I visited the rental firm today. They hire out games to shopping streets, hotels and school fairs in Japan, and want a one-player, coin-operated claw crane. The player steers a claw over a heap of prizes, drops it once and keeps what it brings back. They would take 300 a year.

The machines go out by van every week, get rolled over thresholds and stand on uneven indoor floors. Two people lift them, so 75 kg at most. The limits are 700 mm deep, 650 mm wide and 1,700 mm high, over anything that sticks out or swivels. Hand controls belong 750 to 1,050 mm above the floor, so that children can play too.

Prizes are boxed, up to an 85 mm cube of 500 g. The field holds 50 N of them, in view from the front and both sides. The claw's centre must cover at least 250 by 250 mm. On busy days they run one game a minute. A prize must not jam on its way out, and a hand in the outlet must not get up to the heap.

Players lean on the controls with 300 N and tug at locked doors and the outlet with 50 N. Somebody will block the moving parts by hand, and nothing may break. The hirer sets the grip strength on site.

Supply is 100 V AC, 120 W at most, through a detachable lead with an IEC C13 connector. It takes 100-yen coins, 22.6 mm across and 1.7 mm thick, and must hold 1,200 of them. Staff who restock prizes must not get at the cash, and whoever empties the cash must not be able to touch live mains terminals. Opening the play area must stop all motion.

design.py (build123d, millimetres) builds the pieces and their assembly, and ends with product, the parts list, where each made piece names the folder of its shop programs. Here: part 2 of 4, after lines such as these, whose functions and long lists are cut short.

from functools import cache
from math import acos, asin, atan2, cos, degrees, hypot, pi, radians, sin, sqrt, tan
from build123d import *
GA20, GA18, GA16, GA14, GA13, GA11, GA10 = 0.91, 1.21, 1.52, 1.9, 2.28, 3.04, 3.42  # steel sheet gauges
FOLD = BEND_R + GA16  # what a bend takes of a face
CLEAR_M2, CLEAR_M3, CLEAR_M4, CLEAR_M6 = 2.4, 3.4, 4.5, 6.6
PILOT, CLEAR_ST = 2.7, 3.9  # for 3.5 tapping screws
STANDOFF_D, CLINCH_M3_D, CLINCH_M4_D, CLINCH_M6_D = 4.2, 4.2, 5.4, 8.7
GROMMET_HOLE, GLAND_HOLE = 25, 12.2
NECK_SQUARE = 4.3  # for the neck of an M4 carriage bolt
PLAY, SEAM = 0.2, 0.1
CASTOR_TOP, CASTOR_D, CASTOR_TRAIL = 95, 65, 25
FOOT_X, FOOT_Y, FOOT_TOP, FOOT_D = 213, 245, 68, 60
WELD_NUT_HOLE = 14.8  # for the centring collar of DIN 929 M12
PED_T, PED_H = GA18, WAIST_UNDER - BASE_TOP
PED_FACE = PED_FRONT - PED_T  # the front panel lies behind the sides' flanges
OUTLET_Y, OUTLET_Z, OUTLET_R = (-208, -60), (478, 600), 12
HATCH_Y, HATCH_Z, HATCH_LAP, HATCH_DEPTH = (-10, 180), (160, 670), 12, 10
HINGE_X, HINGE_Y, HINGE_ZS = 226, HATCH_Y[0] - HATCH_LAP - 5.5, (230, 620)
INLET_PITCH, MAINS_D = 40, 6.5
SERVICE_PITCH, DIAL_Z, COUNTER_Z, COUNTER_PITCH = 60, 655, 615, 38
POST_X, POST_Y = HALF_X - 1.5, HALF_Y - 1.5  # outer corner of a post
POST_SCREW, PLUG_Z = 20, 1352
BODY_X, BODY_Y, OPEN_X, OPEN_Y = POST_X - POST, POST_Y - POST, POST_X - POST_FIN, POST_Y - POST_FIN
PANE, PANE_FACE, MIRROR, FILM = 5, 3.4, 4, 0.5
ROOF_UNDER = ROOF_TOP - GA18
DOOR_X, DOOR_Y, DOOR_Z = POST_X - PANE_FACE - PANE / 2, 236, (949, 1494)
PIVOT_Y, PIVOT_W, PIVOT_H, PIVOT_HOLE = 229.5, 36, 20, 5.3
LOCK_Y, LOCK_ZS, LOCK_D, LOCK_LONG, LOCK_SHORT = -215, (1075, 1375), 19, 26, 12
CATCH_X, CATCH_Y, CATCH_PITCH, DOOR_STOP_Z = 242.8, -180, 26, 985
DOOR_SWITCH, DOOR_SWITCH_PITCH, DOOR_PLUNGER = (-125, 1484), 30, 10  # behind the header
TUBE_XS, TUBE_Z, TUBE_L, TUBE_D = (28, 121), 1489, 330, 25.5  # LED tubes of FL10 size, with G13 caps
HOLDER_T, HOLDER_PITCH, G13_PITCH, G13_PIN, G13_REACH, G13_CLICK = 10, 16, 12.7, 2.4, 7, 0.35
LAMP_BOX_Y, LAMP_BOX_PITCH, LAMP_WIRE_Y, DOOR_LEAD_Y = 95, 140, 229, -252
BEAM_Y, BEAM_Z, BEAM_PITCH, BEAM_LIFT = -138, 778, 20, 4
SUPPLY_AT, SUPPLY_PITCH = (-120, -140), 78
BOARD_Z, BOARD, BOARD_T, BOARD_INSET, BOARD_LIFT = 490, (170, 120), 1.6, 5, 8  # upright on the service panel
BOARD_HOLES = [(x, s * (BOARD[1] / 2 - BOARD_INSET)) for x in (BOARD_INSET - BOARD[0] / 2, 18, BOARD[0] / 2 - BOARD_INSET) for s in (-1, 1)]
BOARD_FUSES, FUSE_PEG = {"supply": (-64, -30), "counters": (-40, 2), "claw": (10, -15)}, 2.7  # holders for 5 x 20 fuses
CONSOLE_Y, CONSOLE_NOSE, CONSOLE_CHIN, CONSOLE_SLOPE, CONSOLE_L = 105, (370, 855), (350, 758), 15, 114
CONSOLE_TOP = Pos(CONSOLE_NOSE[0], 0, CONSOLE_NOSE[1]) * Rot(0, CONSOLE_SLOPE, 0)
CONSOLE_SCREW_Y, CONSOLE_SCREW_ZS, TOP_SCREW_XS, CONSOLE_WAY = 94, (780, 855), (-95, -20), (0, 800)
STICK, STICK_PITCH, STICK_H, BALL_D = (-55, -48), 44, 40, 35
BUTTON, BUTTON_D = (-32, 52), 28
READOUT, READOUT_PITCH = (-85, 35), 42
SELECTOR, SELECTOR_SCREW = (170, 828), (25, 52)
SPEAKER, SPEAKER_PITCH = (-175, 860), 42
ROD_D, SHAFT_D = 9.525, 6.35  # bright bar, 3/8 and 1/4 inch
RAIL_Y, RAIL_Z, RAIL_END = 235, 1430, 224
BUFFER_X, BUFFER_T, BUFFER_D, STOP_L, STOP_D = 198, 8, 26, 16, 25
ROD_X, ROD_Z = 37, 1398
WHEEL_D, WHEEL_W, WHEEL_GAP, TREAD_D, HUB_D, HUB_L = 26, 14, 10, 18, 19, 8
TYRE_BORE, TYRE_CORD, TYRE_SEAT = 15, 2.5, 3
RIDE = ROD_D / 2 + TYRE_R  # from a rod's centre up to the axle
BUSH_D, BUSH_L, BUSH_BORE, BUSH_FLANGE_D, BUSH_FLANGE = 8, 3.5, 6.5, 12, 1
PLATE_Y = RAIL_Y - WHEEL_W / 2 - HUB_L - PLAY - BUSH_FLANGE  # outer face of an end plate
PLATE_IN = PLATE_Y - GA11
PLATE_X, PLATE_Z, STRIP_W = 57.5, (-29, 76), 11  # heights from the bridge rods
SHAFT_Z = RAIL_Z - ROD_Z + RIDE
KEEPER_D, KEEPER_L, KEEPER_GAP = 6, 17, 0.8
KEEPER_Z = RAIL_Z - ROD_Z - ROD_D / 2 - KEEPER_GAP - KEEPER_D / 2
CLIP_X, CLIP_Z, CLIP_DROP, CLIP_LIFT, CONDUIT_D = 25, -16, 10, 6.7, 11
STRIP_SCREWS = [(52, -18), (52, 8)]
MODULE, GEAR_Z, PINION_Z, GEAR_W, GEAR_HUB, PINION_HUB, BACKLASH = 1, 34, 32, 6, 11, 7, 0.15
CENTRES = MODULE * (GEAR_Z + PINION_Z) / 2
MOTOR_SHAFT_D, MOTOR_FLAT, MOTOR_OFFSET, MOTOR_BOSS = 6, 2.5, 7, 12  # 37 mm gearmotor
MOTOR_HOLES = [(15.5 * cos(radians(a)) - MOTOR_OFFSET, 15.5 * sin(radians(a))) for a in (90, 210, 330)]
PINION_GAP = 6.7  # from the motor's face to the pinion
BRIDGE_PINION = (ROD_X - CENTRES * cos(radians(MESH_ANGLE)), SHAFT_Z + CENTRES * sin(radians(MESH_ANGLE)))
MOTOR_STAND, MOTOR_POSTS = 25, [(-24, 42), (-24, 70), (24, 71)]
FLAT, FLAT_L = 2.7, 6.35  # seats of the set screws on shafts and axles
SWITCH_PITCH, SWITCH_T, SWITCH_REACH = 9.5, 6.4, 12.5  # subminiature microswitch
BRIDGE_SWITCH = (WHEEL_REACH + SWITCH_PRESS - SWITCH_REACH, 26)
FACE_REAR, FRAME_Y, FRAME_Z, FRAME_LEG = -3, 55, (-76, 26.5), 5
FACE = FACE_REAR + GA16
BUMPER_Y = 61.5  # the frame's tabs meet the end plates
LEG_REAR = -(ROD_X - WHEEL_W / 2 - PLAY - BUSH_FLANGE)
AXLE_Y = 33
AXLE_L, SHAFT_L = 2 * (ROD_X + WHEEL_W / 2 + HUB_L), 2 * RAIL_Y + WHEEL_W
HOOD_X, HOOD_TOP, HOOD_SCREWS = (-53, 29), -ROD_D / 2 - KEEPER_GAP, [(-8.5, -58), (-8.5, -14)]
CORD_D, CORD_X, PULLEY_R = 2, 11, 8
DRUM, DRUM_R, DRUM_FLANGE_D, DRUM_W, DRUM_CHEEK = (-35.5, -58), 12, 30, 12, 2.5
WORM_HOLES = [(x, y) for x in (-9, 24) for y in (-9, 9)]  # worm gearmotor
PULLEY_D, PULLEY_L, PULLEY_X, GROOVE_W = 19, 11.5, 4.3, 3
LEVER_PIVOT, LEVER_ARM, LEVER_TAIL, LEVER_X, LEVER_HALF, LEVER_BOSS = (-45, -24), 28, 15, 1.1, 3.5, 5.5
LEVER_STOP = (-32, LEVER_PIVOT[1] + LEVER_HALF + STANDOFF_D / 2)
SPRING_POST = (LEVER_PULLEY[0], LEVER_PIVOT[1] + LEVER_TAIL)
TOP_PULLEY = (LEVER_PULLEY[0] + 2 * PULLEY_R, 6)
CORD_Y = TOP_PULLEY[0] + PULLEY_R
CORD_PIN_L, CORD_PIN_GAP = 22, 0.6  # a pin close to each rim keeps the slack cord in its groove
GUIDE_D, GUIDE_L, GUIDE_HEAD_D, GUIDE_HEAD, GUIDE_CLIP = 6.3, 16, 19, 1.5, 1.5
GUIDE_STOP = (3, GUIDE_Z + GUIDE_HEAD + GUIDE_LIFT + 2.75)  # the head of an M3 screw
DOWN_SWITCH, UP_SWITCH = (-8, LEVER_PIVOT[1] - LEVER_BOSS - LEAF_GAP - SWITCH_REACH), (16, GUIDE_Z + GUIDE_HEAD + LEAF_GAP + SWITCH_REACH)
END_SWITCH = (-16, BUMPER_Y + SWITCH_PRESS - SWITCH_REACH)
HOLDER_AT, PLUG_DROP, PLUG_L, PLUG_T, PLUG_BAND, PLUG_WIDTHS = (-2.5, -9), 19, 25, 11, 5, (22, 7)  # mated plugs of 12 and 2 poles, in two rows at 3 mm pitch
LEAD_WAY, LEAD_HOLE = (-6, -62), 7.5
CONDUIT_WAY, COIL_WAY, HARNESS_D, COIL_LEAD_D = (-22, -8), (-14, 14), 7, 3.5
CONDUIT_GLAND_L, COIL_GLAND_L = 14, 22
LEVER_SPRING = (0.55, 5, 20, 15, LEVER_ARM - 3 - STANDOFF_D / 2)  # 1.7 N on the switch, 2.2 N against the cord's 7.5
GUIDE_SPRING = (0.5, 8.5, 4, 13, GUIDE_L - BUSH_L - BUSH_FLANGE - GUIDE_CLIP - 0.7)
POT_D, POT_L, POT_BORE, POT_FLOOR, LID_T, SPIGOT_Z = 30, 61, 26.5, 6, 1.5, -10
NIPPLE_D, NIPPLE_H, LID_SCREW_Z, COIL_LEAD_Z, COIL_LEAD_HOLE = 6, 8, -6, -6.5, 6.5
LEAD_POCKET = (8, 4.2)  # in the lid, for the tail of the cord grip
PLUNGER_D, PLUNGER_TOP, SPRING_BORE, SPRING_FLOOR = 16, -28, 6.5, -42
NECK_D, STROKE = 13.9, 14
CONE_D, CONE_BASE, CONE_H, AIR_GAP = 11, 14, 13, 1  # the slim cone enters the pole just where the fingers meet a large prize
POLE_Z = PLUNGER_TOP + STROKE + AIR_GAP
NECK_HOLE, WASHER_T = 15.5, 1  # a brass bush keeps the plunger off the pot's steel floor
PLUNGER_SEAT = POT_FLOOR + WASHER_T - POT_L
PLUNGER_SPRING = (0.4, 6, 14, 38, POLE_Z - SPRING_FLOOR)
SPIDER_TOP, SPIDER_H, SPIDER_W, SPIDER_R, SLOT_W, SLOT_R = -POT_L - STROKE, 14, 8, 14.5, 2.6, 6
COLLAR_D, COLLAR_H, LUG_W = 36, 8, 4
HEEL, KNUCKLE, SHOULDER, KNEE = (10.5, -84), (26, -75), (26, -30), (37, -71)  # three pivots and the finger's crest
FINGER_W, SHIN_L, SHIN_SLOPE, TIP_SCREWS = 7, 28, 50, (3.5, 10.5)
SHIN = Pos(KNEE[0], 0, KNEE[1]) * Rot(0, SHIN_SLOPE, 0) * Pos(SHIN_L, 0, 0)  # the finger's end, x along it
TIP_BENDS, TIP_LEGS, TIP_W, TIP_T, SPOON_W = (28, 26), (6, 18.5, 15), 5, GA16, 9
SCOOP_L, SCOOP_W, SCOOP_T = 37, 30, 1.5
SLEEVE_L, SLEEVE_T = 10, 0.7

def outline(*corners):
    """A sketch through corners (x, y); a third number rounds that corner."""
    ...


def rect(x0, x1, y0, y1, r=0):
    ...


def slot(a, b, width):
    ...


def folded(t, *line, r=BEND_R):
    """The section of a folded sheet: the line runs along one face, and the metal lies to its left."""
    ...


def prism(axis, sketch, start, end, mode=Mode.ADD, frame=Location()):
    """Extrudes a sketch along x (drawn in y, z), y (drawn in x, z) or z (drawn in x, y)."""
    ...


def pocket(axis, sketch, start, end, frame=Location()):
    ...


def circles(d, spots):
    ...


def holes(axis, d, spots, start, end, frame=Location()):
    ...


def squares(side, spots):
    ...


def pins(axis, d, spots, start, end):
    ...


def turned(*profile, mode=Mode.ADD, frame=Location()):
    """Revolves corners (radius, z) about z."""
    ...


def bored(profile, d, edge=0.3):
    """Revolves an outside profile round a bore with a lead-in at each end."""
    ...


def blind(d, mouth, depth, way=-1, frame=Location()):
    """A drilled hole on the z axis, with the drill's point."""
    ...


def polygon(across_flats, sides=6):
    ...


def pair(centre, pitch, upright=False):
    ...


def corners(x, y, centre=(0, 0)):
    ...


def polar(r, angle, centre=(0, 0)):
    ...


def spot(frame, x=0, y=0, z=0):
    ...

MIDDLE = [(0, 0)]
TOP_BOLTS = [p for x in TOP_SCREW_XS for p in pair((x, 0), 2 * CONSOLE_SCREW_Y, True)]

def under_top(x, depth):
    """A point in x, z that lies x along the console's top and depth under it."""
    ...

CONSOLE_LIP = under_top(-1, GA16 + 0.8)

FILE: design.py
def console_cheek():
    """The left cheek: it stands inside the front, with flanges for the top and for the cabinet."""
    y, back, floor, top = -CONSOLE_Y, POST_X + FOLD, CONSOLE_CHIN[1] + GA16 + SEAM, GA16 + FOLD
    lean = (CONSOLE_LIP[0] - CONSOLE_CHIN[0]) / (CONSOLE_LIP[1] - CONSOLE_CHIN[1])
    front = lambda z: CONSOLE_CHIN[0] + (z - CONSOLE_CHIN[1]) * lean - (GA16 + SEAM) * hypot(1, lean)
    x0, z0 = under_top(0, top)
    crest = lambda x: z0 + (x0 - x) * tan(radians(CONSOLE_SLOPE))
    nose = front(z0)
    prism("y", outline((back, floor), (front(floor), floor, 2), (nose, crest(nose)), (back, crest(back))), y, y + GA16)
    prism("z", folded(GA16, (POST_X, y + 18), (POST_X, y), (POST_X + 20, y)), floor + 3, CONSOLE_SCREW_ZS[1] + 10)
    prism("x", folded(GA16, (y + 18, -GA16), (y, -GA16), (y, -20)), TOP_SCREW_XS[0] - 8, TOP_SCREW_XS[1] + 8, frame=CONSOLE_TOP)
    holes("x", PILOT, [(-CONSOLE_SCREW_Y, z) for z in CONSOLE_SCREW_ZS], POST_X, POST_X + GA16)
    holes("z", CLEAR_M4, [(x, -CONSOLE_SCREW_Y) for x in TOP_SCREW_XS], -2 * GA16, -GA16, CONSOLE_TOP)


def make_left_cheek():
    with BuildPart() as part:
        console_cheek()
    return part.part


def make_right_cheek():
    with BuildPart() as part:
        console_cheek()
        mirror(about=Plane.XZ, mode=Mode.REPLACE)
    return part.part


def make_console_top():
    y = CONSOLE_Y + 1
    with BuildPart() as part:
        prism("z", outline((-CONSOLE_L, -y), (0, -y, 4), (0, y, 4), (-CONSOLE_L, y)), -GA16, 0)
        holes("z", 24, [STICK], -GA16, 0)
        holes("z", BUTTON_D + 0.3, [BUTTON], -GA16, 0)
        pocket("z", rect(READOUT[0] - 10.3, READOUT[0] + 10.3, READOUT[1] - 15.3, READOUT[1] + 15.3), -GA16, 0)
        holes("z", CLEAR_M3, corners(STICK_PITCH / 2, STICK_PITCH / 2, STICK) + pair(READOUT, READOUT_PITCH, True), -GA16, 0)
        pocket("z", squares(NECK_SQUARE, TOP_BOLTS), -GA16, 0)
    return part.part


def make_main_board():
    with BuildPart() as part:
        prism("z", rect(-BOARD[0] / 2, BOARD[0] / 2, -BOARD[1] / 2, BOARD[1] / 2), 0, BOARD_T)
        holes("z", 3.2, BOARD_HOLES, 0, BOARD_T)
        holes("z", FUSE_PEG, BOARD_FUSES.values(), 0, BOARD_T)
    return part.part


# ================================================================ rails and bridge
ROD_TAP, ROD_DRILL, ROD_EDGE = 10, 13, 0.5


def bar_profile(d, length):
    r, end, edge = d / 2, length / 2, ROD_EDGE
    return [(0, end), (r - edge, end), (r, end - edge), (r, edge - end), (r - edge, -end), (0, -end)]


def tapped_rod(length):
    with BuildPart() as part:
        turned(*bar_profile(ROD_D, length))
        for way in (-1, 1):
            blind(3.3, -way * length / 2, ROD_DRILL, way)
            holes("z", 4, MIDDLE, -way * length / 2, -way * (length / 2 - ROD_TAP))
    return part.part


def make_rail():
    return tapped_rod(2 * RAIL_END)


def make_bridge_rod():
    return tapped_rod(2 * PLATE_IN)


WHEEL_SCREW, GEAR_SCREW, TEETH = (WHEEL_W + HUB_L) / 2, GEAR_W + 3.5, PINION_GAP + PINION_HUB + GEAR_W
MOTOR_Y = MOTOR_STAND + GA16 - PLATE_Y
SHAFT_FLATS = [WHEEL_SCREW - RAIL_Y, MOTOR_Y - TEETH + GEAR_SCREW, RAIL_Y - WHEEL_SCREW]
AXLE_FLATS = [-ROD_X - WHEEL_SCREW, FACE_REAR + TEETH - GEAR_SCREW, ROD_X + WHEEL_SCREW]


def shaft(length, flats):
    with BuildPart() as part:
        turned(*bar_profile(SHAFT_D, length))
        for z in flats:
            pocket("z", rect(FLAT, SHAFT_D, -SHAFT_D, SHAFT_D), z - FLAT_L / 2, z + FLAT_L / 2)
    return part.part


def make_cross_shaft():
    return shaft(SHAFT_L, SHAFT_FLATS)


def make_axle():
    return shaft(AXLE_L, AXLE_FLATS)


def make_rail_bracket():
    post, rail = POST_X - POST_SCREW - RAIL_END, RAIL_Y - BODY_Y
    with BuildPart() as part:
        prism("z", folded(GA16, (post + 8, 0), (0, 0), (0, rail - 9)), -12, 12)
        holes("y", CLEAR_ST, [(post, 0)], -GA16, 0)
        holes("x", CLEAR_M4, [(rail, 0)], 0, GA16)
    return part.part


STOP_BORE = 9.7


def stop_profile():
    r = STOP_D / 2
    return [(r - 1, STOP_L), (r, STOP_L - 1), (r, 1), (r - 1, 0)]


def make_stop_collar():
    with BuildPart() as part:
        bored(stop_profile(), STOP_BORE)
        holes("x", 4, [(0, STOP_L / 2)], 0, STOP_D)
    return part.part


def make_buffer():
    with BuildPart() as part:
        pins("z", BUFFER_D, MIDDLE, 0, BUFFER_T)
        holes("z", ROD_D - 0.3, MIDDLE, 0, BUFFER_T)
    return part.part


def end_plate():
    prism("y", rect(-PLATE_X, PLATE_X, *PLATE_Z, 2), 0, GA11)
    holes("y", CLEAR_M4, pair((0, 0), 2 * ROD_X), 0, GA11)
    holes("y", BUSH_D, pair((0, SHAFT_Z), 2 * ROD_X), 0, GA11)
    holes("y", 3, [(0, KEEPER_Z)], 0, GA11)
    holes("y", 4.5, pair((0, 12), 22), 0, GA11)  # for the ties that hold the gantry in transport


def make_left_plate():
    with BuildPart() as part:
        end_plate()
        pocket("y", rect(-9.5, 9.5, -22, -11, 1), 0, GA11)
        holes("y", 3, pair((0, CLIP_Z), 2 * CLIP_X) + [(s * x, z) for s in (-1, 1) for x, z in STRIP_SCREWS], 0, GA11)
        holes("y", STANDOFF_D, MOTOR_POSTS, 0, GA11)
        holes("y", 2, [(s * x, z) for s in (-1, 1) for x, z in pair(BRIDGE_SWITCH, SWITCH_PITCH, True)], 0, GA11)
    return part.part


def make_right_plate():
    with BuildPart() as part:
        end_plate()
        holes("y", 3.2, [(17, -6), (-5, -13)], 0, GA11)
    return part.part


def make_switch_strip():
    x, z = BRIDGE_SWITCH
    with BuildPart() as part:
        prism("y", outline((PLATE_X - STRIP_W, PLATE_Z[0]), (PLATE_X, PLATE_Z[0], 2), (PLATE_X, z + 10, 1), (x - 4, z + 10, 1), (x - 4, z - 10, 1), (PLATE_X - STRIP_W, z - 10)), -GA14 / 2, GA14 / 2)
        holes("y", CLEAR_M3, STRIP_SCREWS, -GA14, GA14)
        holes("y", CLEAR_M2, pair(BRIDGE_SWITCH, SWITCH_PITCH, True), -GA14, GA14)
    return part.part


BRIDGE_MOTOR_HOLES = [(BRIDGE_PINION[0] + x, BRIDGE_PINION[1] + y) for x, y in MOTOR_HOLES]


def make_motor_plate():
    with BuildPart() as part:
        prism("y", rect(-29, 28.5, 36, PLATE_Z[1], 2), 0, GA16)
        holes("y", MOTOR_BOSS + PLAY, [BRIDGE_PINION], 0, GA16)
        holes("y", CLEAR_M3, MOTOR_POSTS + BRIDGE_MOTOR_HOLES, 0, GA16)
    return part.part


def wheel_profile():
    """From the hub's end to the wheel's face; the tyre's plane is z = 0."""
    hub, r, side, gap, tread, seat, root = HUB_D / 2, WHEEL_D / 2, WHEEL_W / 2, WHEEL_GAP / 2, TREAD_D / 2, TYRE_SEAT / 2, TYRE_BORE / 2
    groove = [(r, gap), (tread, gap), (tread, seat), (root, seat), (root, -seat), (tread, -seat), (tread, -gap), (r, -gap)]
    return [(hub - 0.5, side + HUB_L), (hub, side + HUB_L - 0.5), (hub, side), (r - 0.5, side), (r, side - 0.5), *groove, (r, 0.5 - side), (r - 0.5, -side)]


SHAFT_BORE = 6.38


def make_wheel():
    with BuildPart() as part:
        bored(wheel_profile(), SHAFT_BORE)
        holes("x", 3, [(0, WHEEL_SCREW)], 0, HUB_D)
    return part.part


def bush_profile():
    r = BUSH_D / 2 + 0.04  # a press fit in the plate
    return [(r - 0.3, BUSH_L), (r, BUSH_L - 0.5), (r, 0), (BUSH_FLANGE_D / 2, 0), (BUSH_FLANGE_D / 2, -BUSH_FLANGE)]


def make_bush():
    with BuildPart() as part:
        bored(bush_profile(), BUSH_BORE, 0.15)
    return part.part


def keeper_profile():
    return [(KEEPER_D / 2 - 0.3, KEEPER_L), (KEEPER_D / 2, KEEPER_L - 0.3), (KEEPER_D / 2, 0)]


def make_keeper():
    with BuildPart() as part:
        bored(keeper_profile(), 3.2, 0.2)
    return part.part


def gear_outline(teeth):
    """Involute teeth of 20 degrees, the first on +x."""
    pitch = MODULE * teeth / 2
    base, tip, root = pitch * cos(radians(20)), pitch + MODULE, pitch - 1.25 * MODULE
    involute = lambda r: tan(a := acos(min(base / r, 1))) - a
    half = lambda r: degrees((pi * MODULE - BACKLASH) / 4 / pitch + involute(pitch) - involute(r))
    radii, step = (root, pitch - 0.1, tip), 360 / teeth
    with BuildSketch() as sketch:
        with BuildLine():
            for k in range(teeth):
                rise, fall = ([polar(r, k * step + s * half(r)) for r in radii] for s in (-1, 1))
                ThreePointArc(*rise)
                Line(rise[-1], fall[-1])
                ThreePointArc(*fall[::-1])
                Line(fall[0], polar(root, (k + 1) * step - half(root)))
        make_face()
    return sketch.sketch


def gear_profile(teeth, hub):
    """The turned blank; the teeth stand on z = 0."""
    tip, top = MODULE * (teeth + 2) / 2, GEAR_W + hub
    return [(HUB_D / 2 - 0.5, top), (HUB_D / 2, top - 0.5), (HUB_D / 2, GEAR_W), (tip, GEAR_W), (tip, 0)]


def spur_gear(teeth, hub, bore):
    with BuildPart() as part:
        bored(gear_profile(teeth, hub), bore)
        pocket("z", circles(MODULE * (teeth + 4), MIDDLE) - gear_outline(teeth), 0, GEAR_W)
        holes("x", 3, [(0, GEAR_SCREW)], 0, HUB_D)
    return part.part


MOTOR_BORE = MOTOR_SHAFT_D + 0.03


def make_gear():
    return spur_gear(GEAR_Z, GEAR_HUB, SHAFT_BORE)


def make_pinion():
    return spur_gear(PINION_Z, PINION_HUB, MOTOR_BORE)


# ================================================================ trolley
TROLLEY_PINION = (AXLE_Y, RIDE - CENTRES)
TROLLEY_MOTOR_HOLES = [(TROLLEY_PINION[0] - y, TROLLEY_PINION[1] + x) for x, y in MOTOR_HOLES]
WINCH_HOLES = [(DRUM[0] - y, DRUM[1] + x) for x, y in WORM_HOLES]
FACE_SWITCH_HOLES = pair(DOWN_SWITCH, SWITCH_PITCH) + pair(UP_SWITCH, SWITCH_PITCH)
END_SWITCH_HOLES = [p for s in (-1, 1) for p in pair((END_SWITCH[0], s * END_SWITCH[1]), SWITCH_PITCH)]
CORD_PIN_R = PULLEY_D / 2 + CORD_PIN_GAP + STANDOFF_D / 2
CORD_PINS = [polar(CORD_PIN_R, 90, TOP_PULLEY), polar(CORD_PIN_R, 165, (-AXLE_Y, RIDE)), polar(CORD_PIN_R + (DRUM_FLANGE_D - PULLEY_D) / 2, 0, DRUM)]
LEVER_PIN = polar(CORD_PIN_R, 230, (LEVER_ARM, 0))


def make_trolley_frame():
    (z0, z1), y = FRAME_Z, FRAME_Y
    with BuildPart() as part:
        prism("y", folded(GA16, (LEG_REAR + GA16, FRAME_LEG), (LEG_REAR + GA16, z1 - GA16), (FACE_REAR, z1 - GA16), (FACE_REAR, z0), (HOOD_X[1] - 3, z0)), FOLD - y, y - FOLD)
        prism("z", folded(GA16, (-20, -y), (FACE, -y), (FACE, y), (-20, y)), z0 + 8, -8)
        prism("z", rect(END_SWITCH[0] - 8, END_SWITCH[0] + 8, -BUMPER_Y, BUMPER_Y, 1), z1 - GA16, z1)
        holes("x", BUSH_D, pair((0, RIDE), 2 * AXLE_Y), LEG_REAR, FACE)
        holes("x", MOTOR_BOSS + PLAY, [TROLLEY_PINION], FACE_REAR, FACE)
        holes("x", MOTOR_SHAFT_D + 3, [DRUM], FACE_REAR, FACE)
        holes("x", LEAD_HOLE, [LEAD_WAY], FACE_REAR, FACE)
        holes("x", CLEAR_M3, TROLLEY_MOTOR_HOLES + WINCH_HOLES, FACE_REAR, FACE)
        holes("x", STANDOFF_D, [LEVER_PIVOT, LEVER_STOP, SPRING_POST, TOP_PULLEY, GUIDE_STOP, *CORD_PINS], FACE_REAR, FACE)
        holes("x", CLEAR_M3, [HOLDER_AT], FACE_REAR, FACE)
        holes("x", CLEAR_M2, FACE_SWITCH_HOLES, FACE_REAR, FACE)
        holes("y", CLINCH_M3_D, HOOD_SCREWS, -y, y)
        holes("z", CLEAR_M2, END_SWITCH_HOLES, z1 - GA16, z1)
        holes("z", LEAD_HOLE, [(END_SWITCH[0], 0)], z1 - GA16, z1)
        holes("z", BUSH_D, [(CORD_X, CORD_Y)], z0, z0 + GA16)
    return part.part


HOOD_R = 1


def make_rear_hood():  # its top edges keep the rear wheels on their rod
    x, y, z0, fold = HOOD_X[0], FRAME_Y + GA20, FRAME_Z[0], HOOD_R + GA20
    with BuildPart() as part:
        prism("z", folded(GA20, (FACE_REAR, y), (x, y), (x, -y), (FACE_REAR, -y), r=HOOD_R), z0 + fold, HOOD_TOP)
        prism("y", folded(GA20, (x, z0 + 10), (x, z0), (FACE_REAR - 1, z0), r=HOOD_R), fold - y, y - fold)
        pocket("y", rect(-21, -14, HOOD_TOP - 12, HOOD_TOP), -y, y)
        holes("y", CLEAR_M3, HOOD_SCREWS, -y, y)
        holes("z", GLAND_HOLE, [CONDUIT_WAY, COIL_WAY], z0, z0 + GA20)
    return part.part


def make_front_hood():  # its lip keeps the front wheels on their rod
    x, y, fold = HOOD_X[1], FRAME_Y + 2 * GA20, HOOD_R + GA20
    with BuildPart() as part:
        prism("z", folded(GA20, (-12, -y), (x, -y), (x, y), (-12, y), r=HOOD_R), FRAME_Z[0], HOOD_TOP - fold)
        prism("y", folded(GA20, (ROD_X + 4, HOOD_TOP), (x - GA20, HOOD_TOP), (x - GA20, HOOD_TOP - 10), r=HOOD_R), 10 - y, y - 10)
        holes("y", CLEAR_M3, HOOD_SCREWS, -y, y)
    return part.part


def drum_profile():
    r, core, side = DRUM_FLANGE_D / 2, DRUM_R - CORD_D / 2, DRUM_W / 2
    end = side + DRUM_CHEEK
    return [(r - 0.5, end), (r, end - 0.5), (r, side), (core, side), (core, -side), (r, -side), (r, 0.5 - end), (r - 0.5, -end)]


DRUM_ANCHOR = (-DRUM_R - 0.4, 0)


def make_drum():
    with BuildPart() as part:
        bored(drum_profile(), MOTOR_BORE)
        holes("x", 3, MIDDLE, 0, DRUM_R)
        holes("z", 2.2, [DRUM_ANCHOR], DRUM_W / 2, DRUM_W)  # the cord is knotted outside this cheek
    return part.part


def sheave(top, bottom):
    """A rim with a cord groove at z = 0."""
    r, root, side = PULLEY_D / 2, PULLEY_R - CORD_D / 2, GROOVE_W / 2
    return [(r - 0.5, top), (r, top - 0.5), (r, side), (root, side), (root, -side), (r, -side), (r, bottom + 0.5), (r - 0.5, bottom)]


def roller_profile():
    return sheave(CORD_X - FACE - BUSH_FLANGE - PLAY, CORD_X - ROD_X + WHEEL_W / 2 + PLAY)


def make_roller():  # runs loose on the idle axle
    with BuildPart() as part:
        bored(roller_profile(), BUSH_BORE)
    return part.part


def pulley_profile():
    hub, rim = CORD_X - PULLEY_X, PULLEY_X + PULLEY_L - CORD_X
    return [(3.7, hub), (4, hub - 0.3), (4, rim), *sheave(rim, -rim)]


PULLEY_BORE = 4.1


def make_pulley():
    with BuildPart() as part:
        bored(pulley_profile(), PULLEY_BORE)
    return part.part


def make_slack_lever():
    with BuildSketch() as blank:
        add(slot((0, 0), (LEVER_ARM, 0), 2 * LEVER_HALF))
        add(slot((0, 0), (0, LEVER_TAIL), 6))
        add(circles(2 * LEVER_BOSS, [(0, 0), (LEVER_ARM, 0)]))
        add(slot((LEVER_PIN[0] - 3, -2), LEVER_PIN, 10))
    with BuildPart() as part:
        prism("x", blank.sketch, 0, GA11)
        holes("x", 4.1, MIDDLE, 0, GA11)
        holes("x", 3, [(LEVER_ARM, 0)], 0, GA11)
        holes("x", 2, [(0, LEVER_TAIL)], 0, GA11)
        holes("x", STANDOFF_D, [LEVER_PIN], 0, GA11)
    return part.part


GUIDE_BORE, GUIDE_GROOVE = 3, (5, 0.8)


def guide_profile():
    """From the tube's lower end up to its head; z points down from under the head."""
    r, root, clip = GUIDE_D / 2, GUIDE_GROOVE[0] / 2, GUIDE_L - GUIDE_CLIP
    return [(r - 0.3, GUIDE_L), (r, GUIDE_L - 0.3), (r, clip), (root, clip), (root, clip - GUIDE_GROOVE[1]), (r, clip - GUIDE_GROOVE[1]),
            (r, 0), (GUIDE_HEAD_D / 2, 0), (GUIDE_HEAD_D / 2, -GUIDE_HEAD)]


def make_guide_tube():
    with BuildPart() as part:
        bored(guide_profile(), GUIDE_BORE, 0.5)
    return part.part


def coil_spring(wire, outer, coils, free, fitted):
    with BuildPart() as part:
        pins("z", outer, MIDDLE, 0, fitted)
        holes("z", outer - 2 * wire, MIDDLE, 0, fitted)
    return part.part


def make_lever_spring():
    return coil_spring(*LEVER_SPRING)


def make_guide_spring():
    return coil_spring(*GUIDE_SPRING)


def make_plunger_spring():
    return coil_spring(*PLUNGER_SPRING)


# ================================================================ claw
def make_pot():
    r, bore, floor = POT_D / 2, POT_BORE / 2, POT_FLOOR - POT_L
    with BuildPart() as part:
        turned((bore + 0.3, -LID_T), (r, -LID_T), (r, 0.8 - POT_L), (r - 0.8, -POT_L), (NECK_HOLE / 2, -POT_L), (NECK_HOLE / 2, floor), (bore, floor), (bore, -LID_T - 0.3))
        holes("y", CLEAR_M3, [(0, LID_SCREW_Z)], -r, r)
        holes("x", COIL_LEAD_HOLE, [(0, COIL_LEAD_Z)], 0, r)
    return part.part


SPIGOT_D, KNOT_D, KNOT_DEPTH, CORD_HOLE, CORD_MOUTH, LID_TAP = POT_BORE - 0.1, 5, 7, 2.5, 3.7, 5
POLE_END = POLE_Z - CONE_H + AIR_GAP
POLE_CONE = [(CONE_BASE / 2, POLE_END), (CONE_D / 2 + SEAM, POLE_Z)]


def lid_profile():
    r, spigot, pole, nipple = POT_D / 2, SPIGOT_D / 2, PLUNGER_D / 2, NIPPLE_D / 2
    return [(0, POLE_END), (pole, POLE_END), (pole, SPIGOT_Z), (spigot - 0.5, SPIGOT_Z), (spigot, SPIGOT_Z + 0.5), (spigot, -LID_T),
            (r, -LID_T), (r, -0.5), (r - 0.5, 0), (nipple, 0), (nipple, NIPPLE_H - 0.5), (nipple - 0.5, NIPPLE_H), (0, NIPPLE_H)]


def make_pot_lid():  # it is the coil's pole, and hides the cord's knot
    r, spigot = POT_D / 2, SPIGOT_D / 2
    with BuildPart() as part:
        turned(*lid_profile())
        turned((0, POLE_END), *POLE_CONE, (0, POLE_Z), mode=Mode.SUBTRACT)
        blind(KNOT_D, POLE_Z, KNOT_DEPTH, 1)
        holes("z", CORD_HOLE, MIDDLE, POLE_Z, NIPPLE_H)
        turned((0, NIPPLE_H), (CORD_MOUTH / 2, NIPPLE_H), (0, NIPPLE_H - CORD_MOUTH / 2), mode=Mode.SUBTRACT)  # eased for the cord
        blind(LEAD_POCKET[0], r, r - spigot + LEAD_POCKET[1], frame=Pos(0, 0, COIL_LEAD_Z) * Rot(0, 90, 0))
        for way in (-1, 1):
            holes("y", 3, [(0, LID_SCREW_Z)], way * r, way * (spigot - LID_TAP))
            holes("y", 2.5, [(0, LID_SCREW_Z)], way * r, way * (spigot - LID_TAP - 1.5))
    return part.part


def plunger_profile():
    r, neck, shoulder = PLUNGER_D / 2, NECK_D / 2, PLUNGER_TOP - CONE_H
    return [(0, SPIDER_TOP), (neck - 0.5, SPIDER_TOP), (neck, SPIDER_TOP + 0.5), (neck, PLUNGER_SEAT), (r, PLUNGER_SEAT), (r, shoulder),
            (CONE_BASE / 2, shoulder), (CONE_D / 2, PLUNGER_TOP), (0, PLUNGER_TOP)]


def make_plunger():
    with BuildPart() as part:
        turned(*plunger_profile())
        holes("z", SPRING_BORE, MIDDLE, SPRING_FLOOR, PLUNGER_TOP)
        blind(3.3, SPIDER_TOP, ROD_DRILL, 1)
        holes("z", 4, MIDDLE, SPIDER_TOP, SPIDER_TOP + ROD_TAP)
    return part.part


NECK_BORE, NECK_EDGE = NECK_D + 0.1, 0.15


def plunger_bush_profile():
    """From the lower end up to the washer; z points down from the pot's floor."""
    r, rim = (NECK_HOLE - 0.1) / 2, (POT_BORE - 0.5) / 2
    return [(r, POT_FLOOR - 0.5), (r, 0), (rim, 0), (rim, -WASHER_T)]


def make_plunger_bush():
    with BuildPart() as part:
        bored(plunger_bush_profile(), NECK_BORE, NECK_EDGE)
    return part.part


MILL_R, HEEL_HOLE = 5.5, 3.1


def star(sketch, hub):
    """Three arms round a hub, with the mill's radius in the corners."""
    with BuildSketch() as shape:
        Circle(hub / 2)
        with PolarLocations(0, 3):
            add(sketch)
        fillet([v for v in shape.vertices() if abs(hypot(v.X, v.Y) - hub / 2) < 0.01], MILL_R)
    return shape.sketch


def collar_outline():
    return star(rect(0, SHOULDER[0] + 4, GA13 / 2 - LUG_W, GA13 / 2, 0.5), COLLAR_D)


COLLAR_BORE = POT_D + 0.1

def make_collar():
    with BuildPart() as part:
        prism("z", collar_outline(), -COLLAR_H / 2, COLLAR_H / 2)
        holes("z", COLLAR_BORE, MIDDLE, -COLLAR_H, COLLAR_H)
        for angle in (0, 120, 240):
            holes("y", 3, [(SHOULDER[0], 0)], -LUG_W, LUG_W, Rot(0, 0, angle))
            holes("x", 3, MIDDLE, 0, COLLAR_D / 2, Rot(0, 0, angle + 60))
    return part.part


def spider_outline():
    side, crotch = SPIDER_W / 2, SPIDER_W / 2 / tan(radians(60))
    arm = [(crotch, -side, MILL_R), (SPIDER_R, -side, 0.5), (SPIDER_R, side, 0.5)]
    return outline(*[(*polar(hypot(x, y), degrees(atan2(y, x)) + angle), r) for angle in (0, 120, 240) for x, y, r in arm])


def make_spider():
    pivot = [(HEEL[0], HEEL[1] - SPIDER_TOP)]
    with BuildPart() as part:
        prism("z", spider_outline(), -SPIDER_H, 0)
        holes("z", CLEAR_M4, MIDDLE, -SPIDER_H, 0)
        for angle in (0, 120, 240):
            pocket("z", slot((SLOT_R, 0), (2 * SPIDER_R, 0), SLOT_W), -SPIDER_H, 0, Rot(0, 0, angle))
            holes("y", HEEL_HOLE, pivot, -SPIDER_W / 2, SPIDER_W / 2, Rot(0, 0, angle))
    return part.part


def make_finger():
    side = GA13 / 2
    with BuildSketch() as blank:
        add(slot(HEEL, KNUCKLE, FINGER_W))
        add(slot(KNUCKLE, KNEE, FINGER_W))
        with Locations(Pos(*KNEE) * Rot(0, 0, -SHIN_SLOPE)):
            Rectangle(SHIN_L, FINGER_W, align=(Align.MIN, Align.CENTER))
    with BuildPart() as part:
        prism("y", blank.sketch, -side, side)
        holes("y", 3.2, [HEEL], -side, side)
        holes("y", 3, [KNUCKLE], -side, side)
        holes("y", 2, [(-x, 0) for x in TIP_SCREWS], -side, side, SHIN)
    return part.part


LINK_L = SHOULDER[1] - KNUCKLE[1]


def make_link():
    with BuildPart() as part:
        prism("y", slot((0, 0), (0, LINK_L), FINGER_W), 0, GA16)
        holes("y", 3.2, [(0, 0), (0, LINK_L)], 0, GA16)
    return part.part


TIP_R = 1
TIP_ROOT = (TIP_LEGS[0], -FINGER_W / 2 - TIP_R - TIP_T)  # on the blade's inner face, in the frame of the finger's end
TIP_NECK = Pos(TIP_ROOT[0], 0, TIP_ROOT[1]) * Rot(0, TIP_BENDS[0], 0)
TIP_SPOON = TIP_NECK * Pos(TIP_LEGS[1], 0, 0) * Rot(0, TIP_BENDS[1], 0)


def spoon_outline():
    end, half = TIP_LEGS[2], TIP_W / 2
    return outline((3, -half), (end - 5, -SPOON_W / 2, 6), (end, -2, 2), (end, 2, 2), (end - 5, SPOON_W / 2, 6), (3, half))


def make_tip():
    flag, side, under = TIP_SCREWS[0] + TIP_SCREWS[1], -GA13 / 2 - TIP_T, TIP_ROOT[1]
    half = TIP_W / 2
    with BuildPart() as part:
        prism("x", folded(TIP_T, (side, FINGER_W / 2), (side, under), (half + 3, under), r=TIP_R), -flag, 0)
        prism("z", outline((0, side + TIP_R + TIP_T), (1.5, side + TIP_R + TIP_T), (3, -half), (4, -half), (4, half), (1.5, half + 3), (0, half + 3)), under, under + TIP_T)
        prism("y", folded(TIP_T, (4, under), TIP_ROOT, spot(TIP_SPOON)[::2], spot(TIP_SPOON, 3)[::2], r=2), -half, half)
        prism("z", spoon_outline(), 0, TIP_T, frame=TIP_SPOON)
        holes("y", 2.2, [(-x, 0) for x in TIP_SCREWS], side, 0)
    return part.part


def scoop_section(t):
    """Flat where it lies on the blade, with its wings turned in."""
    return folded(t, (-25, -8), (-7, 0), (7, 0), (25, -8), r=10)


def scoop_outline():
    return outline((0, -4, 2), (11, -SCOOP_W / 2 - 1, 4), (SCOOP_L + 1.5, 0, 2), (11, SCOOP_W / 2 + 1, 4), (0, 4, 2))


def make_scoop():
    with BuildPart() as part:
        prism("x", scoop_section(SCOOP_T), -1, SCOOP_L + 2)
        prism("z", scoop_outline(), -10, 10, Mode.INTERSECT)
    return part.part


# ================================================================ standard parts
HEADS = {"ISO7045": {2: (4, 1.6), 3: (5.6, 2.4), 4: (8, 3.1)}, "ISO7380": {3: (5.7, 1.65), 4: (7.6, 2.2), 6: (10.5, 3.3)}, "ISO4762": {3: (5.5, 3), 4: (7, 4)}, "TAPPING": {3.5: (6.6, 2.9)}}
NUTS = {2: (4, 1.6), 3: (5.5, 4), 4: (7, 3.2), 6: (10, 5.2), 12: (18, 10.8)}


@cache
def screw(name):
    kind, size = name.split()
    d, length = map(float, size.lstrip("M").split("x"))
    r, lead = d / 2, 0.8 * d if kind == "TAPPING" else 0.12 * d
    tip = [(0, -length), (0.1 * d if kind == "TAPPING" else r - lead, -length), (r, lead - length), (r, 0)]
    with BuildPart() as part:
        if kind == "ISO4026":
            turned(*tip, (0, 0))
            pocket("z", polygon(r), -0.4 * length, 0)
        else:
            head, h = HEADS[kind][d]
            crown = {"ISO4762": [(head / 2, 0.9 * h), (0.45 * head, h)], "ISO7380": [(head / 2, 0.15 * h), (0.45 * head, 0.45 * h), (0.33 * head, 0.8 * h), (0.22 * head, h)]}
            turned(*tip, (head / 2, 0), *crown.get(kind, [(head / 2, 0.45 * h), (0.42 * head, 0.8 * h), (0.29 * head, h)]), (0, h))
            cross = rect(-0.45 * d, 0.45 * d, -0.1 * d, 0.1 * d) + rect(-0.1 * d, 0.1 * d, -0.45 * d, 0.45 * d)
            pocket("z", polygon(0.65 * d) if kind in crown else cross, 0.45 * h, h)
    return part.part


@cache
def nut(d, across_flats=None, h=None, sides=6):
    across_flats, h = (across_flats, h) if h else NUTS[d]
    with BuildPart() as part:
        prism("z", polygon(across_flats, sides), 0, 2.4 if d == 3 else h)
        pins("z", across_flats - 0.4, MIDDLE, 0, h)
        holes("z", d, MIDDLE, 0, h)
    return part.part


@cache
def ring(outer, bore, z0, z1):
    with BuildPart() as part:
        pins("z", outer, MIDDLE, z0, z1)
        holes("z", bore, MIDDLE, z0, z1)
    return part.part


def clinch_nut(d, shank, outer, h):
    with BuildPart() as part:
        turned((d / 2, -0.9), (shank / 2, -0.9), (shank / 2, 0), (outer / 2, 0), (outer / 2, h), (d / 2, h))
    return part.part


def weld_nut():
    with BuildPart() as part:
        prism("z", polygon(19), 0, 8.75)
        pins("z", WELD_NUT_HOLE - SEAM, MIDDLE, -1.25, 0)
        holes("z", 12, MIDDLE, -1.25, 8.75)
    return part.part


def carriage_bolt():
    with BuildPart() as part:
        turned((0, -12), (1.5, -12), (2, -11.5), (2, 0), (4.5, 0), (4.5, 0.5), (3.5, 1.4), (2, 2), (0, 2.2))
        prism("z", squares(NECK_SQUARE - PLAY, MIDDLE), -1.4, 0)
    return part.part


def stud(d, length):
    with BuildPart() as part:
        turned((0, 0), (d / 2, 0), (d / 2, length - 0.12 * d), (0.38 * d, length), (0, length))
    return part.part


def e_clip(groove, outer, t):
    with BuildPart() as part:
        pins("z", outer, MIDDLE, 0, t)
        holes("z", groove, MIDDLE, 0, t)
        pocket("z", rect(0, outer, -0.42 * groove, 0.42 * groove), 0, t)
    return part.part


def o_ring():
    with BuildPart() as part:
        Torus((TYRE_BORE + TYRE_CORD) / 2, TYRE_CORD / 2)
    return part.part


def shoulder_screw(length):
    with BuildPart() as part:
        turned((0, -4), (1.5, -4), (1.5, 0), (2, 0), (2, length), (3.5, length), (3.5, length + 3), (0, length + 3))
        pocket("z", polygon(2), length + 1, length + 3)
    return part.part


def wing_screw():
    with BuildPart() as part:
        turned((0, -10), (2, -10), (2, 0), (4, 0), (3, 4), (0, 4))
        prism("y", outline((-3, 1), (3, 1), (10.5, 6, 2), (7.5, 11, 2), (2, 4), (-2, 4), (-7.5, 11, 2), (-10.5, 6, 2)), -0.8, 0.8)
    return part.part


def thumb_screw():
    with BuildPart() as part:
        turned((0, -8), (2, -8), (2, 0), (5, 0), (5, 2), (7.5, 2), (7.5, 9, 1.5), (0, 9))
        holes("z", 1.6, [polar(7.8, 30 * k) for k in range(12)], 2, 9)
    return part.part


def grommet(hole, bore, lip):
    r, seat, inside = hole / 2 + 0.75 * lip, hole / 2, bore / 2
    with BuildPart() as part:
        turned((inside, -GA16 - lip), (r - lip / 2, -GA16 - lip), (r, -GA16), (seat, -GA16), (seat, 0), (r, 0), (r, lip, 0.4 * lip), (inside, lip))
    return part.part


GLAND_THREAD, GLAND_L = 6, 16


def gland(cable, length=GLAND_L):  # in one piece with its seal, drawn tight on the cable
    with BuildPart() as part:
        turned((0, -GLAND_THREAD), (6, -GLAND_THREAD), (6, 11), (cable / 2 + 1.5, length), (0, length))
        prism("z", polygon(14), 0, 3)
        prism("z", polygon(14), 4.5, 11)
        holes("z", cable, MIDDLE, -GLAND_THREAD, length)
    return part.part


def conduit_gland():  # the conduit screws into its ferrule; the harness passes on
    with BuildPart() as part:
        turned((0, -GLAND_THREAD), (6, -GLAND_THREAD), (6, 0), (6.8, 0), (6.8, CONDUIT_GLAND_L, 0.8), (0, CONDUIT_GLAND_L))
        prism("z", polygon(14), 0, 3)
        holes("z", HARNESS_D + 1.5, MIDDLE, -GLAND_THREAD, 3)
        holes("z", CONDUIT_D, MIDDLE, 3, CONDUIT_GLAND_L)
    return part.part


def edge_trim():
    """A soft channel round the outlet's edge; x = 0 is the wall's face."""
    (y0, y1), (z0, z1), wall, leg = OUTLET_Y, OUTLET_Z, 1.5, 5
    rim = lambda grow: rect(y0 - grow, y1 + grow, z0 - grow, z1 + grow, OUTLET_R + grow)
    with BuildPart() as part:
        prism("x", rim(leg), -PED_T - 1, 1)
        pocket("x", rim(leg + 1) - rim(0), -PED_T, 0)
        pocket("x", rim(-wall), -PED_T - 1, 1)
    return part.part


def cable_clip():
    """Sticks on at z = 0; the leads pass along x."""
    with BuildPart() as part:
        prism("z", rect(-9.5, 9.5, -9.5, 9.5, 2), 0, 1.5)
        prism("x", outline((-7.5, 0), (7.5, 0), (7.5, 11, 3), (-7.5, 11, 3)), -3, 3)
        pocket("x", rect(-6, 6, 1.5, 9.5, 1.5), -3, 3)
    return part.part


LUG_T, LUG_L, LUG_BARREL, TOOTHED_T = 0.8, 17, 4.5, 1


def ring_lug():
    with BuildPart() as part:
        pins("z", 8, MIDDLE, 0, LUG_T)
        prism("z", rect(0, 9, -2, 2), 0, LUG_T)
        pins("x", LUG_BARREL, [(0, LUG_BARREL / 2 - 0.2)], 8, LUG_L)
        holes("z", 4.3, MIDDLE, 0, LUG_T)
    return part.part


def lead_bush():  # it snaps into the pot's wall and pinches the lead; the pinch isn't drawn
    bore, seat = COIL_LEAD_D / 2, COIL_LEAD_HOLE / 2
    with BuildPart() as part:
        turned((bore, -4.5), (seat - 0.3, -4.5), (seat + 0.35, -2.3), (seat, -2.3), (seat, 0), (4.2, 0), (3.7, 2), (bore, 2))
    return part.part


def tip_sleeve():
    end, side = TIP_LEGS[2], SPOON_W / 2
    mouth, r = end - SLEEVE_L, side + SLEEVE_T
    with BuildPart() as part:
        prism("z", outline((mouth, -r), (end - 4.5, -r, 6), (end + SLEEVE_T, -2.4, 2.7), (end + SLEEVE_T, 2.4, 2.7), (end - 4.5, r, 6), (mouth, r)), -SLEEVE_T, TIP_T + SLEEVE_T)
        pocket("z", spoon_outline() + rect(mouth, end - 5, -side, side), 0, TIP_T)
    return part.part


def p_clip():
    centre = [(-CLIP_DROP, CLIP_LIFT)]
    with BuildPart() as part:
        pins("x", 2 * CLIP_LIFT, centre, -5, 5)
        prism("z", slot((0, 0), (0, -1), 10), 0, 2)
        prism("z", rect(-5, 5, -CLIP_DROP, 0), 0, 2)
        holes("x", CONDUIT_D, centre, -5, 5)
        holes("z", CLEAR_ST, MIDDLE, 0, 2)
    return part.part


# ================================================================ bought units
WHEEL_CENTRE = [(-CASTOR_TRAIL, CASTOR_D / 2)]


def castor_fork():
    x, z = WHEEL_CENTRE[0]
    with BuildPart() as part:
        turned((0, 78), (22, 78), (22, 84), (19, 90, 3), (10, 90), (10, CASTOR_TOP), (6, CASTOR_TOP), (6, CASTOR_TOP + 15), (0, CASTOR_TOP + 15))
        for s in (-1, 1):
            prism("y", outline((-15, 80), (x - 11, z + 4, 8), (x - 2, z - 12, 8), (x + 14, z - 2, 10), (15, 66, 8), (15, 80)), s * 14.5, s * 16.5)
            prism("y", Pos(x, z) * polygon(13), s * 16.5, s * 21)
        pins("y", 8, WHEEL_CENTRE, -15, 15)
    return part.part


def castor_hub():
    with BuildPart() as part:
        turned((4.05, -14), (8, -14), (8, -6), (19, -6), (21, -11), (24, -11), (24, 11), (21, 11), (19, 6), (8, 6), (8, 14), (4.05, 14))
    return part.part


def castor_tyre():
    with BuildPart() as part:
        turned((24, -12), (CASTOR_D / 2, -12, 5), (CASTOR_D / 2, 12, 5), (24, 12))
    return part.part


def levelling_foot():
    with BuildPart() as part:
        turned((0, 0), (FOOT_D / 2, 0), (FOOT_D / 2, 7, 3), (11, 17), (6, 17), (6, 95), (0, 95))
        prism("z", polygon(17), 17, 25)
    return part.part


def hinge_pin_half():
    with BuildPart() as part:
        turned((0, -25), (4.5, -25, 2), (4.5, 0), (2.5, 0), (2.5, 16), (0, 16))
        prism("z", rect(PED_FACE - HINGE_X, 0, -2, 2), -22, 0)
    return part.part


def hinge_socket_half():
    with BuildPart() as part:
        turned((0, 25), (4.5, 25, 2), (4.5, 0), (0, 0))
        prism("z", rect(-2, 1.4, 0, HATCH_Y[0] - HATCH_LAP - HINGE_Y), 0, 22)
        holes("z", 5.1, MIDDLE, 0, 17)
    return part.part


def lock_barrel(length):
    with BuildPart() as part:
        pins("z", LOCK_D, MIDDLE, 0.3 - length, 0)
        prism("z", rect(-8, 8, -LOCK_D, LOCK_D), -length, 0, Mode.INTERSECT)
        turned((0, 0), (11.5, 0), (10, 3), (0, 3))
        holes("z", 13.1, MIDDLE, -length, 3)
        holes("z", 15.1, MIDDLE, 1, 3)
    return part.part


def lock_plug(length):
    with BuildPart() as part:
        turned((0, 3), (7.5, 3), (7.5, 1.05), (6.5, 1.05), (6.5, -length), (0, -length))
        prism("z", rect(-3, 3, -3, 3), -length - GA11 + SEAM, -length)
        holes("z", 4, MIDDLE, -length - GA11, 6 - length)
        pocket("z", rect(-0.8, 0.8, -4, 4), -2, 3)
    return part.part


def door_pivot(boss, pin):
    """A clamp on the pane's corner; z = 0 is the pane's edge, and the pin points away from it."""
    y0, y1 = DOOR_Y - PIVOT_W - PIVOT_Y, DOOR_Y - PIVOT_Y
    with BuildPart() as part:
        prism("z", rect(-4.3, 4.3, y0, y1, 1), 2 - PIVOT_H, 1.5)
        pocket("z", rect(-PANE / 2, PANE / 2, y0, y1), -PIVOT_H, 0)
        turned((0, 1), (4, 1), (4, boss), (2.5, boss), (2.5, boss + pin - 0.5), (2, boss + pin), (0, boss + pin))
    return part.part


def door_catch():
    with BuildPart() as part:
        prism("z", rect(-7, 7, -22, 22, 1), -22, 0)
        holes("z", 3, pair((0, 0), CATCH_PITCH, True), -8, 0)
    return part.part


def lamp_tube():
    with BuildPart() as part:
        pins("y", TUBE_D, MIDDLE, -TUBE_L / 2, TUBE_L / 2)
        pins("y", G13_PIN, pair((0, 0), G13_PITCH), -TUBE_L / 2 - G13_REACH, TUBE_L / 2 + G13_REACH)
    return part.part


def lamp_holder():
    """G13: the tube's pins go up the slot, and after a quarter turn they click into the sprung contacts."""
    top, way, face = ROOF_UNDER - TUBE_Z, G13_PIN + 0.3, HOLDER_T / 2
    with BuildSketch() as track:
        Circle((G13_PITCH + G13_PIN) / 2 - G13_CLICK)
        Circle((G13_PITCH - way) / 2, mode=Mode.SUBTRACT)
        add(rect(-way / 2, way / 2, -14, (G13_PITCH + way) / 2))
        add(circles(G13_PIN + SEAM, pair((0, 0), G13_PITCH)))
    with BuildPart() as part:
        prism("y", outline((-13, top), (-13, -13, 12.5), (13, -13, 12.5), (13, top)), -face, face)
        pocket("y", track.sketch, face - G13_REACH - 0.5, face)
        holes("z", 3, pair((0, 0), HOLDER_PITCH), top - 8, top)
    return part.part


def lamp_box():
    with BuildPart() as part:
        prism("y", rect(-19, 19, -22, 0, 2), -62, 62)
        prism("z", rect(-12, 12, -77, 77, 3), -4, 0)
        holes("z", 3, pair((0, 0), LAMP_BOX_PITCH, True), -4, 0)
    return part.part


def power_supply():
    with BuildSketch() as vents:
        with GridLocations(12, 22, 8, 4):
            SlotOverall(16, 4, rotation=90)
    with BuildPart() as part:
        prism("z", rect(-64.5, 64.5, -48.5, 48.5, 1), 0, 30)
        pocket("z", rect(-64.5, -50, -40, 40), 16, 30)  # the terminal strip
        pocket("z", Pos(7, 0) * vents.sketch, 29, 30)
        holes("z", 3, pair((0, 0), SUPPLY_PITCH), 0, 5)
    return part.part


def mains_inlet():
    with BuildPart() as part:
        prism("z", rect(-25, 25, -28, 28, 5), 0, 2)
        prism("z", rect(-13.7, 13.7, -23.7, 23.7, 2), -40, 0)
        pocket("z", outline((-12, -20), (12, -20), (12, -8), (8, -4), (-8, -4), (-12, -8)), -15, 2)  # IEC 60320 C14
        prism("z", rect(-9, 9, 8, 20, 1), 2, 5)
        holes("z", CLEAR_ST, pair((0, 0), INLET_PITCH), 0, 2)
    return part.part


def door_switch():
    with BuildPart() as part:
        prism("z", slot(*pair((0, 0), DOOR_SWITCH_PITCH), 10), -2, 0)
        prism("z", rect(-9, 9, -7, 7, 1), -26, 0)
        turned((0, 0), (2.5, 0), (2.5, DOOR_PLUNGER, 1), (0, DOOR_PLUNGER))
        holes("z", CLEAR_M3, pair((0, 0), DOOR_SWITCH_PITCH), -2, 0)
    return part.part


def potentiometer():
    with BuildPart() as part:
        turned((0, -9), (8.5, -9), (8.5, 0), (3.5, 0), (3.5, 6), (3, 6), (3, 17), (0, 17))
    return part.part


def dial_knob():
    with BuildPart() as part:
        turned((3, 7), (10, 7), (8, 21, 1), (0, 21), (0, 17), (3, 17))
        pocket("z", rect(-0.4, 0.4, 2, 9), 20.5, 21)
    return part.part


def counter():
    with BuildPart() as part:
        prism("z", rect(-15, 15, -10, 10), -45, 0)
        prism("z", rect(-23, 23, -12, 12, 2), 0, 2)
        pocket("z", rect(-11, 11, -3, 3), 1, 2)
        holes("z", CLEAR_ST, pair((0, 0), COUNTER_PITCH), 0, 2)
    return part.part


def coin_selector():
    with BuildPart() as part:
        prism("z", rect(-32, 32, -60, 60, 4), 0, 3)
        prism("z", rect(-18, 18, -49, 49, 2), -100, 0)
        prism("z", rect(-15, 15, -48, -31, 2), 3, 30)  # the return cup
        pocket("z", rect(-13, 13, -45, -31), 3, 28)
        pins("z", 18, [(0, 2)], 3, 24)  # the reject button
        pocket("z", rect(-1.1, 1.1, 22, 46), -20, 3)  # 100 yen: 22.6 x 1.7
        pocket("z", squares(NECK_SQUARE, corners(*SELECTOR_SCREW)), 0, 3)
    return part.part


def speaker():
    with BuildPart() as part:
        prism("z", rect(-26, 26, -26, 26, 4), 0, 3)
        turned((0, 3), (23, 3), (14, 11), (14, 19), (0, 19))
        turned((0, 0), (21, 0), (6, 6), (0, 5), mode=Mode.SUBTRACT)
        holes("z", 3, corners(SPEAKER_PITCH / 2, SPEAKER_PITCH / 2), 0, 3)
    return part.part


def beam_sensor():
    with BuildPart() as part:
        prism("z", slot((-BEAM_PITCH / 2, 0), (BEAM_PITCH / 2, 0), 9), 0, 3)
        prism("z", rect(-6, 6, -9, 6, 1), 0, 11)
        pins("z", 5, MIDDLE, -1, 0)
        holes("z", 3.2, pair((0, 0), BEAM_PITCH), 0, 3)
    return part.part


STICK_PIVOT, STICK_NECK = -12, STICK_H - 16


def joystick_base():
    with BuildPart() as part:
        prism("z", rect(-28, 28, -28, 28, 3), -GA16 - 28, -GA16)
        with Locations((0, 0, STICK_PIVOT)):
            Sphere(8.05, mode=Mode.SUBTRACT)
        turned((0, STICK_PIVOT), (4.7, STICK_PIVOT), (7, 0), (0, 0), mode=Mode.SUBTRACT)
        holes("z", 3, corners(STICK_PITCH / 2, STICK_PITCH / 2), -9, 0)
    return part.part


def joystick_lever():
    with BuildPart() as part:
        with Locations((0, 0, STICK_PIVOT)):
            Sphere(8)
        turned((0, STICK_PIVOT), (4.5, STICK_PIVOT), (4.5, STICK_NECK), (3, STICK_NECK), (3, STICK_NECK + 10), (0, STICK_NECK + 10))
    return part.part


def joystick_ball():
    with BuildPart() as part:
        with Locations((0, 0, STICK_H)):
            Sphere(BALL_D / 2)
        holes("z", BALL_D, MIDDLE, 0, STICK_NECK)
        holes("z", 6, MIDDLE, STICK_NECK, STICK_NECK + 12)
    return part.part


BUTTON_TRAVEL = 3


def button_body():
    with BuildPart() as part:
        turned((0, -30), (11, -30), (11, -16), (BUTTON_D / 2, -16), (BUTTON_D / 2, 0), (17, 0), (17, 6, 1.5), (12, 6), (12, 1),
               (6.1, 1), (6.1, -3), (7.1, -3), (7.1, -5 - BUTTON_TRAVEL), (0, -5 - BUTTON_TRAVEL))
    return part.part


def button_cap():
    with BuildPart() as part:
        turned((0, -5), (7, -5), (7, -3), (6, -3), (6, 1 + BUTTON_TRAVEL), (11.9, 1 + BUTTON_TRAVEL), (11.9, 9, 2), (0, 10))
    return part.part


def readout():
    with BuildPart() as part:
        prism("z", rect(-12, 12, -25, 25), -GA16 - 7, -GA16)
        prism("z", rect(-10, 10, -15, 15), -GA16, 4)
        holes("z", 3, pair((0, 0), READOUT_PITCH, True), -GA16 - 7, -GA16)
    return part.part


MOTOR_L = 45


def travel_motor():
    centre = [(-MOTOR_OFFSET, 0)]
    with BuildPart() as part:
        pins("z", 37, centre, -22, 0)
        pins("z", 33, centre, -MOTOR_L, -22)
        pins("z", 2.5, pair(centre[0], 24, True), -MOTOR_L - 2, -MOTOR_L)
        pins("z", MOTOR_BOSS, MIDDLE, 0, 6)
        holes("z", MOTOR_SHAFT_D + 0.05, MIDDLE, -6, 6)
        holes("z", 3, MOTOR_HOLES, -6, 0)
    return part.part


def winch_motor():
    with BuildPart() as part:
        prism("z", rect(-15, 31, -16, 16, 3), -21.5, 0)
        pins("x", 24.4, [(0, -12.5)], 31, 60)
        pins("x", 2.5, pair((0, -12.5), 17), 60, 62)
        holes("z", MOTOR_SHAFT_D + 0.05, MIDDLE, -6, 0)
        holes("z", 3, WORM_HOLES, -6, 0)
    return part.part


def motor_shaft(length):
    with BuildPart() as part:
        turned((0, -6), (3, -6), (3, length - 0.5), (2.5, length), (0, length))
        pocket("z", rect(MOTOR_FLAT, 4, -4, 4), 7.5, length)
    return part.part


def microswitch():
    with BuildPart() as part:
        prism("z", rect(-9.9, 9.9, -2.9, 7.3), -SWITCH_T / 2, SWITCH_T / 2)
        for x in (-8.1, 0, 8.1):
            prism("z", rect(x - 0.25, x + 0.25, -6.4, -2.9), -1.5, 1.5)
        holes("z", 2.35, pair((0, 0), SWITCH_PITCH), -SWITCH_T, SWITCH_T)
        pocket("z", rect(-9, -8.7, 3, 7.3), -2, 2)  # the leaf's seat
    return part.part


def switch_leaf():
    with BuildPart() as part:
        prism("z", outline((-9, 3), (-8.7, 3), (-8.7, 8.2), (9.5, SWITCH_REACH - 0.3), (9.5, SWITCH_REACH), (-9, 8.45)), -2, 2)
    return part.part


def mated_plug(width):
    """Plug and socket, latched; the wires leave at both ends of y. A shoulder and two sprung ears hold it in the holder."""
    with BuildPart() as part:
        prism("z", rect(-width / 2, width / 2, -PLUG_L / 2, PLUG_L / 2, 0.5), 0, PLUG_T)
        pocket("z", rect(-width / 2, width / 2, 7.5, 8), PLUG_T - 0.5, PLUG_T)
        for s in (-1, 1):
            prism("z", outline(*[(s * (width / 2 + out), y) for out, y in ((0, -PLUG_BAND - 3), (0.5, -PLUG_BAND), (0, -PLUG_BAND))][::s]), 3, PLUG_T - 3)
        prism("z", rect(-width / 2 - 1, width / 2 + 1, PLUG_BAND, PLUG_BAND + 1.5), 3, PLUG_T - 3)
    return part.part


PLUG_SEATS = [2, PLUG_T + 3.5]  # from the frame


def plug_holder():
    with BuildPart() as part:
        prism("z", rect(-5, 5, -5, PLUG_DROP, 2), 0, PLUG_SEATS[0])
        for width, z in zip(PLUG_WIDTHS, PLUG_SEATS):
            prism("y", rect(-width / 2 - 1.5, width / 2 + 1.5, z - 2, z + PLUG_T + 1.5, 1), PLUG_DROP - PLUG_BAND, PLUG_DROP + PLUG_BAND)
        for width, z in zip(PLUG_WIDTHS, PLUG_SEATS):
            pocket("y", rect(-width / 2, width / 2, z, z + PLUG_T), PLUG_DROP - PLUG_BAND, PLUG_DROP + PLUG_BAND)
        holes("z", 3.2, MIDDLE, 0, PLUG_SEATS[0])
    return part.part


JUNCTION_L, PLUG_H = 66, 46


def conduit_junction():
    with BuildPart() as part:
        pins("x", CONDUIT_D, MIDDLE, -JUNCTION_L / 2, JUNCTION_L / 2)
        pins("x", 13, MIDDLE, -18, 18)
    return part.part


def gantry_plug():
    with BuildPart() as part:
        pins("z", CONDUIT_D, MIDDLE, -12, 8)
        prism("x", outline((-6, 8), (6, 8), (11, 18), (11, PLUG_H, 2), (-11, PLUG_H, 2), (-11, 18)), -6.5, 9)
    return part.part


# ================================================================ assembly
X, Y, Z = Vector(1, 0, 0), Vector(0, 1, 0), Vector(0, 0, 1)
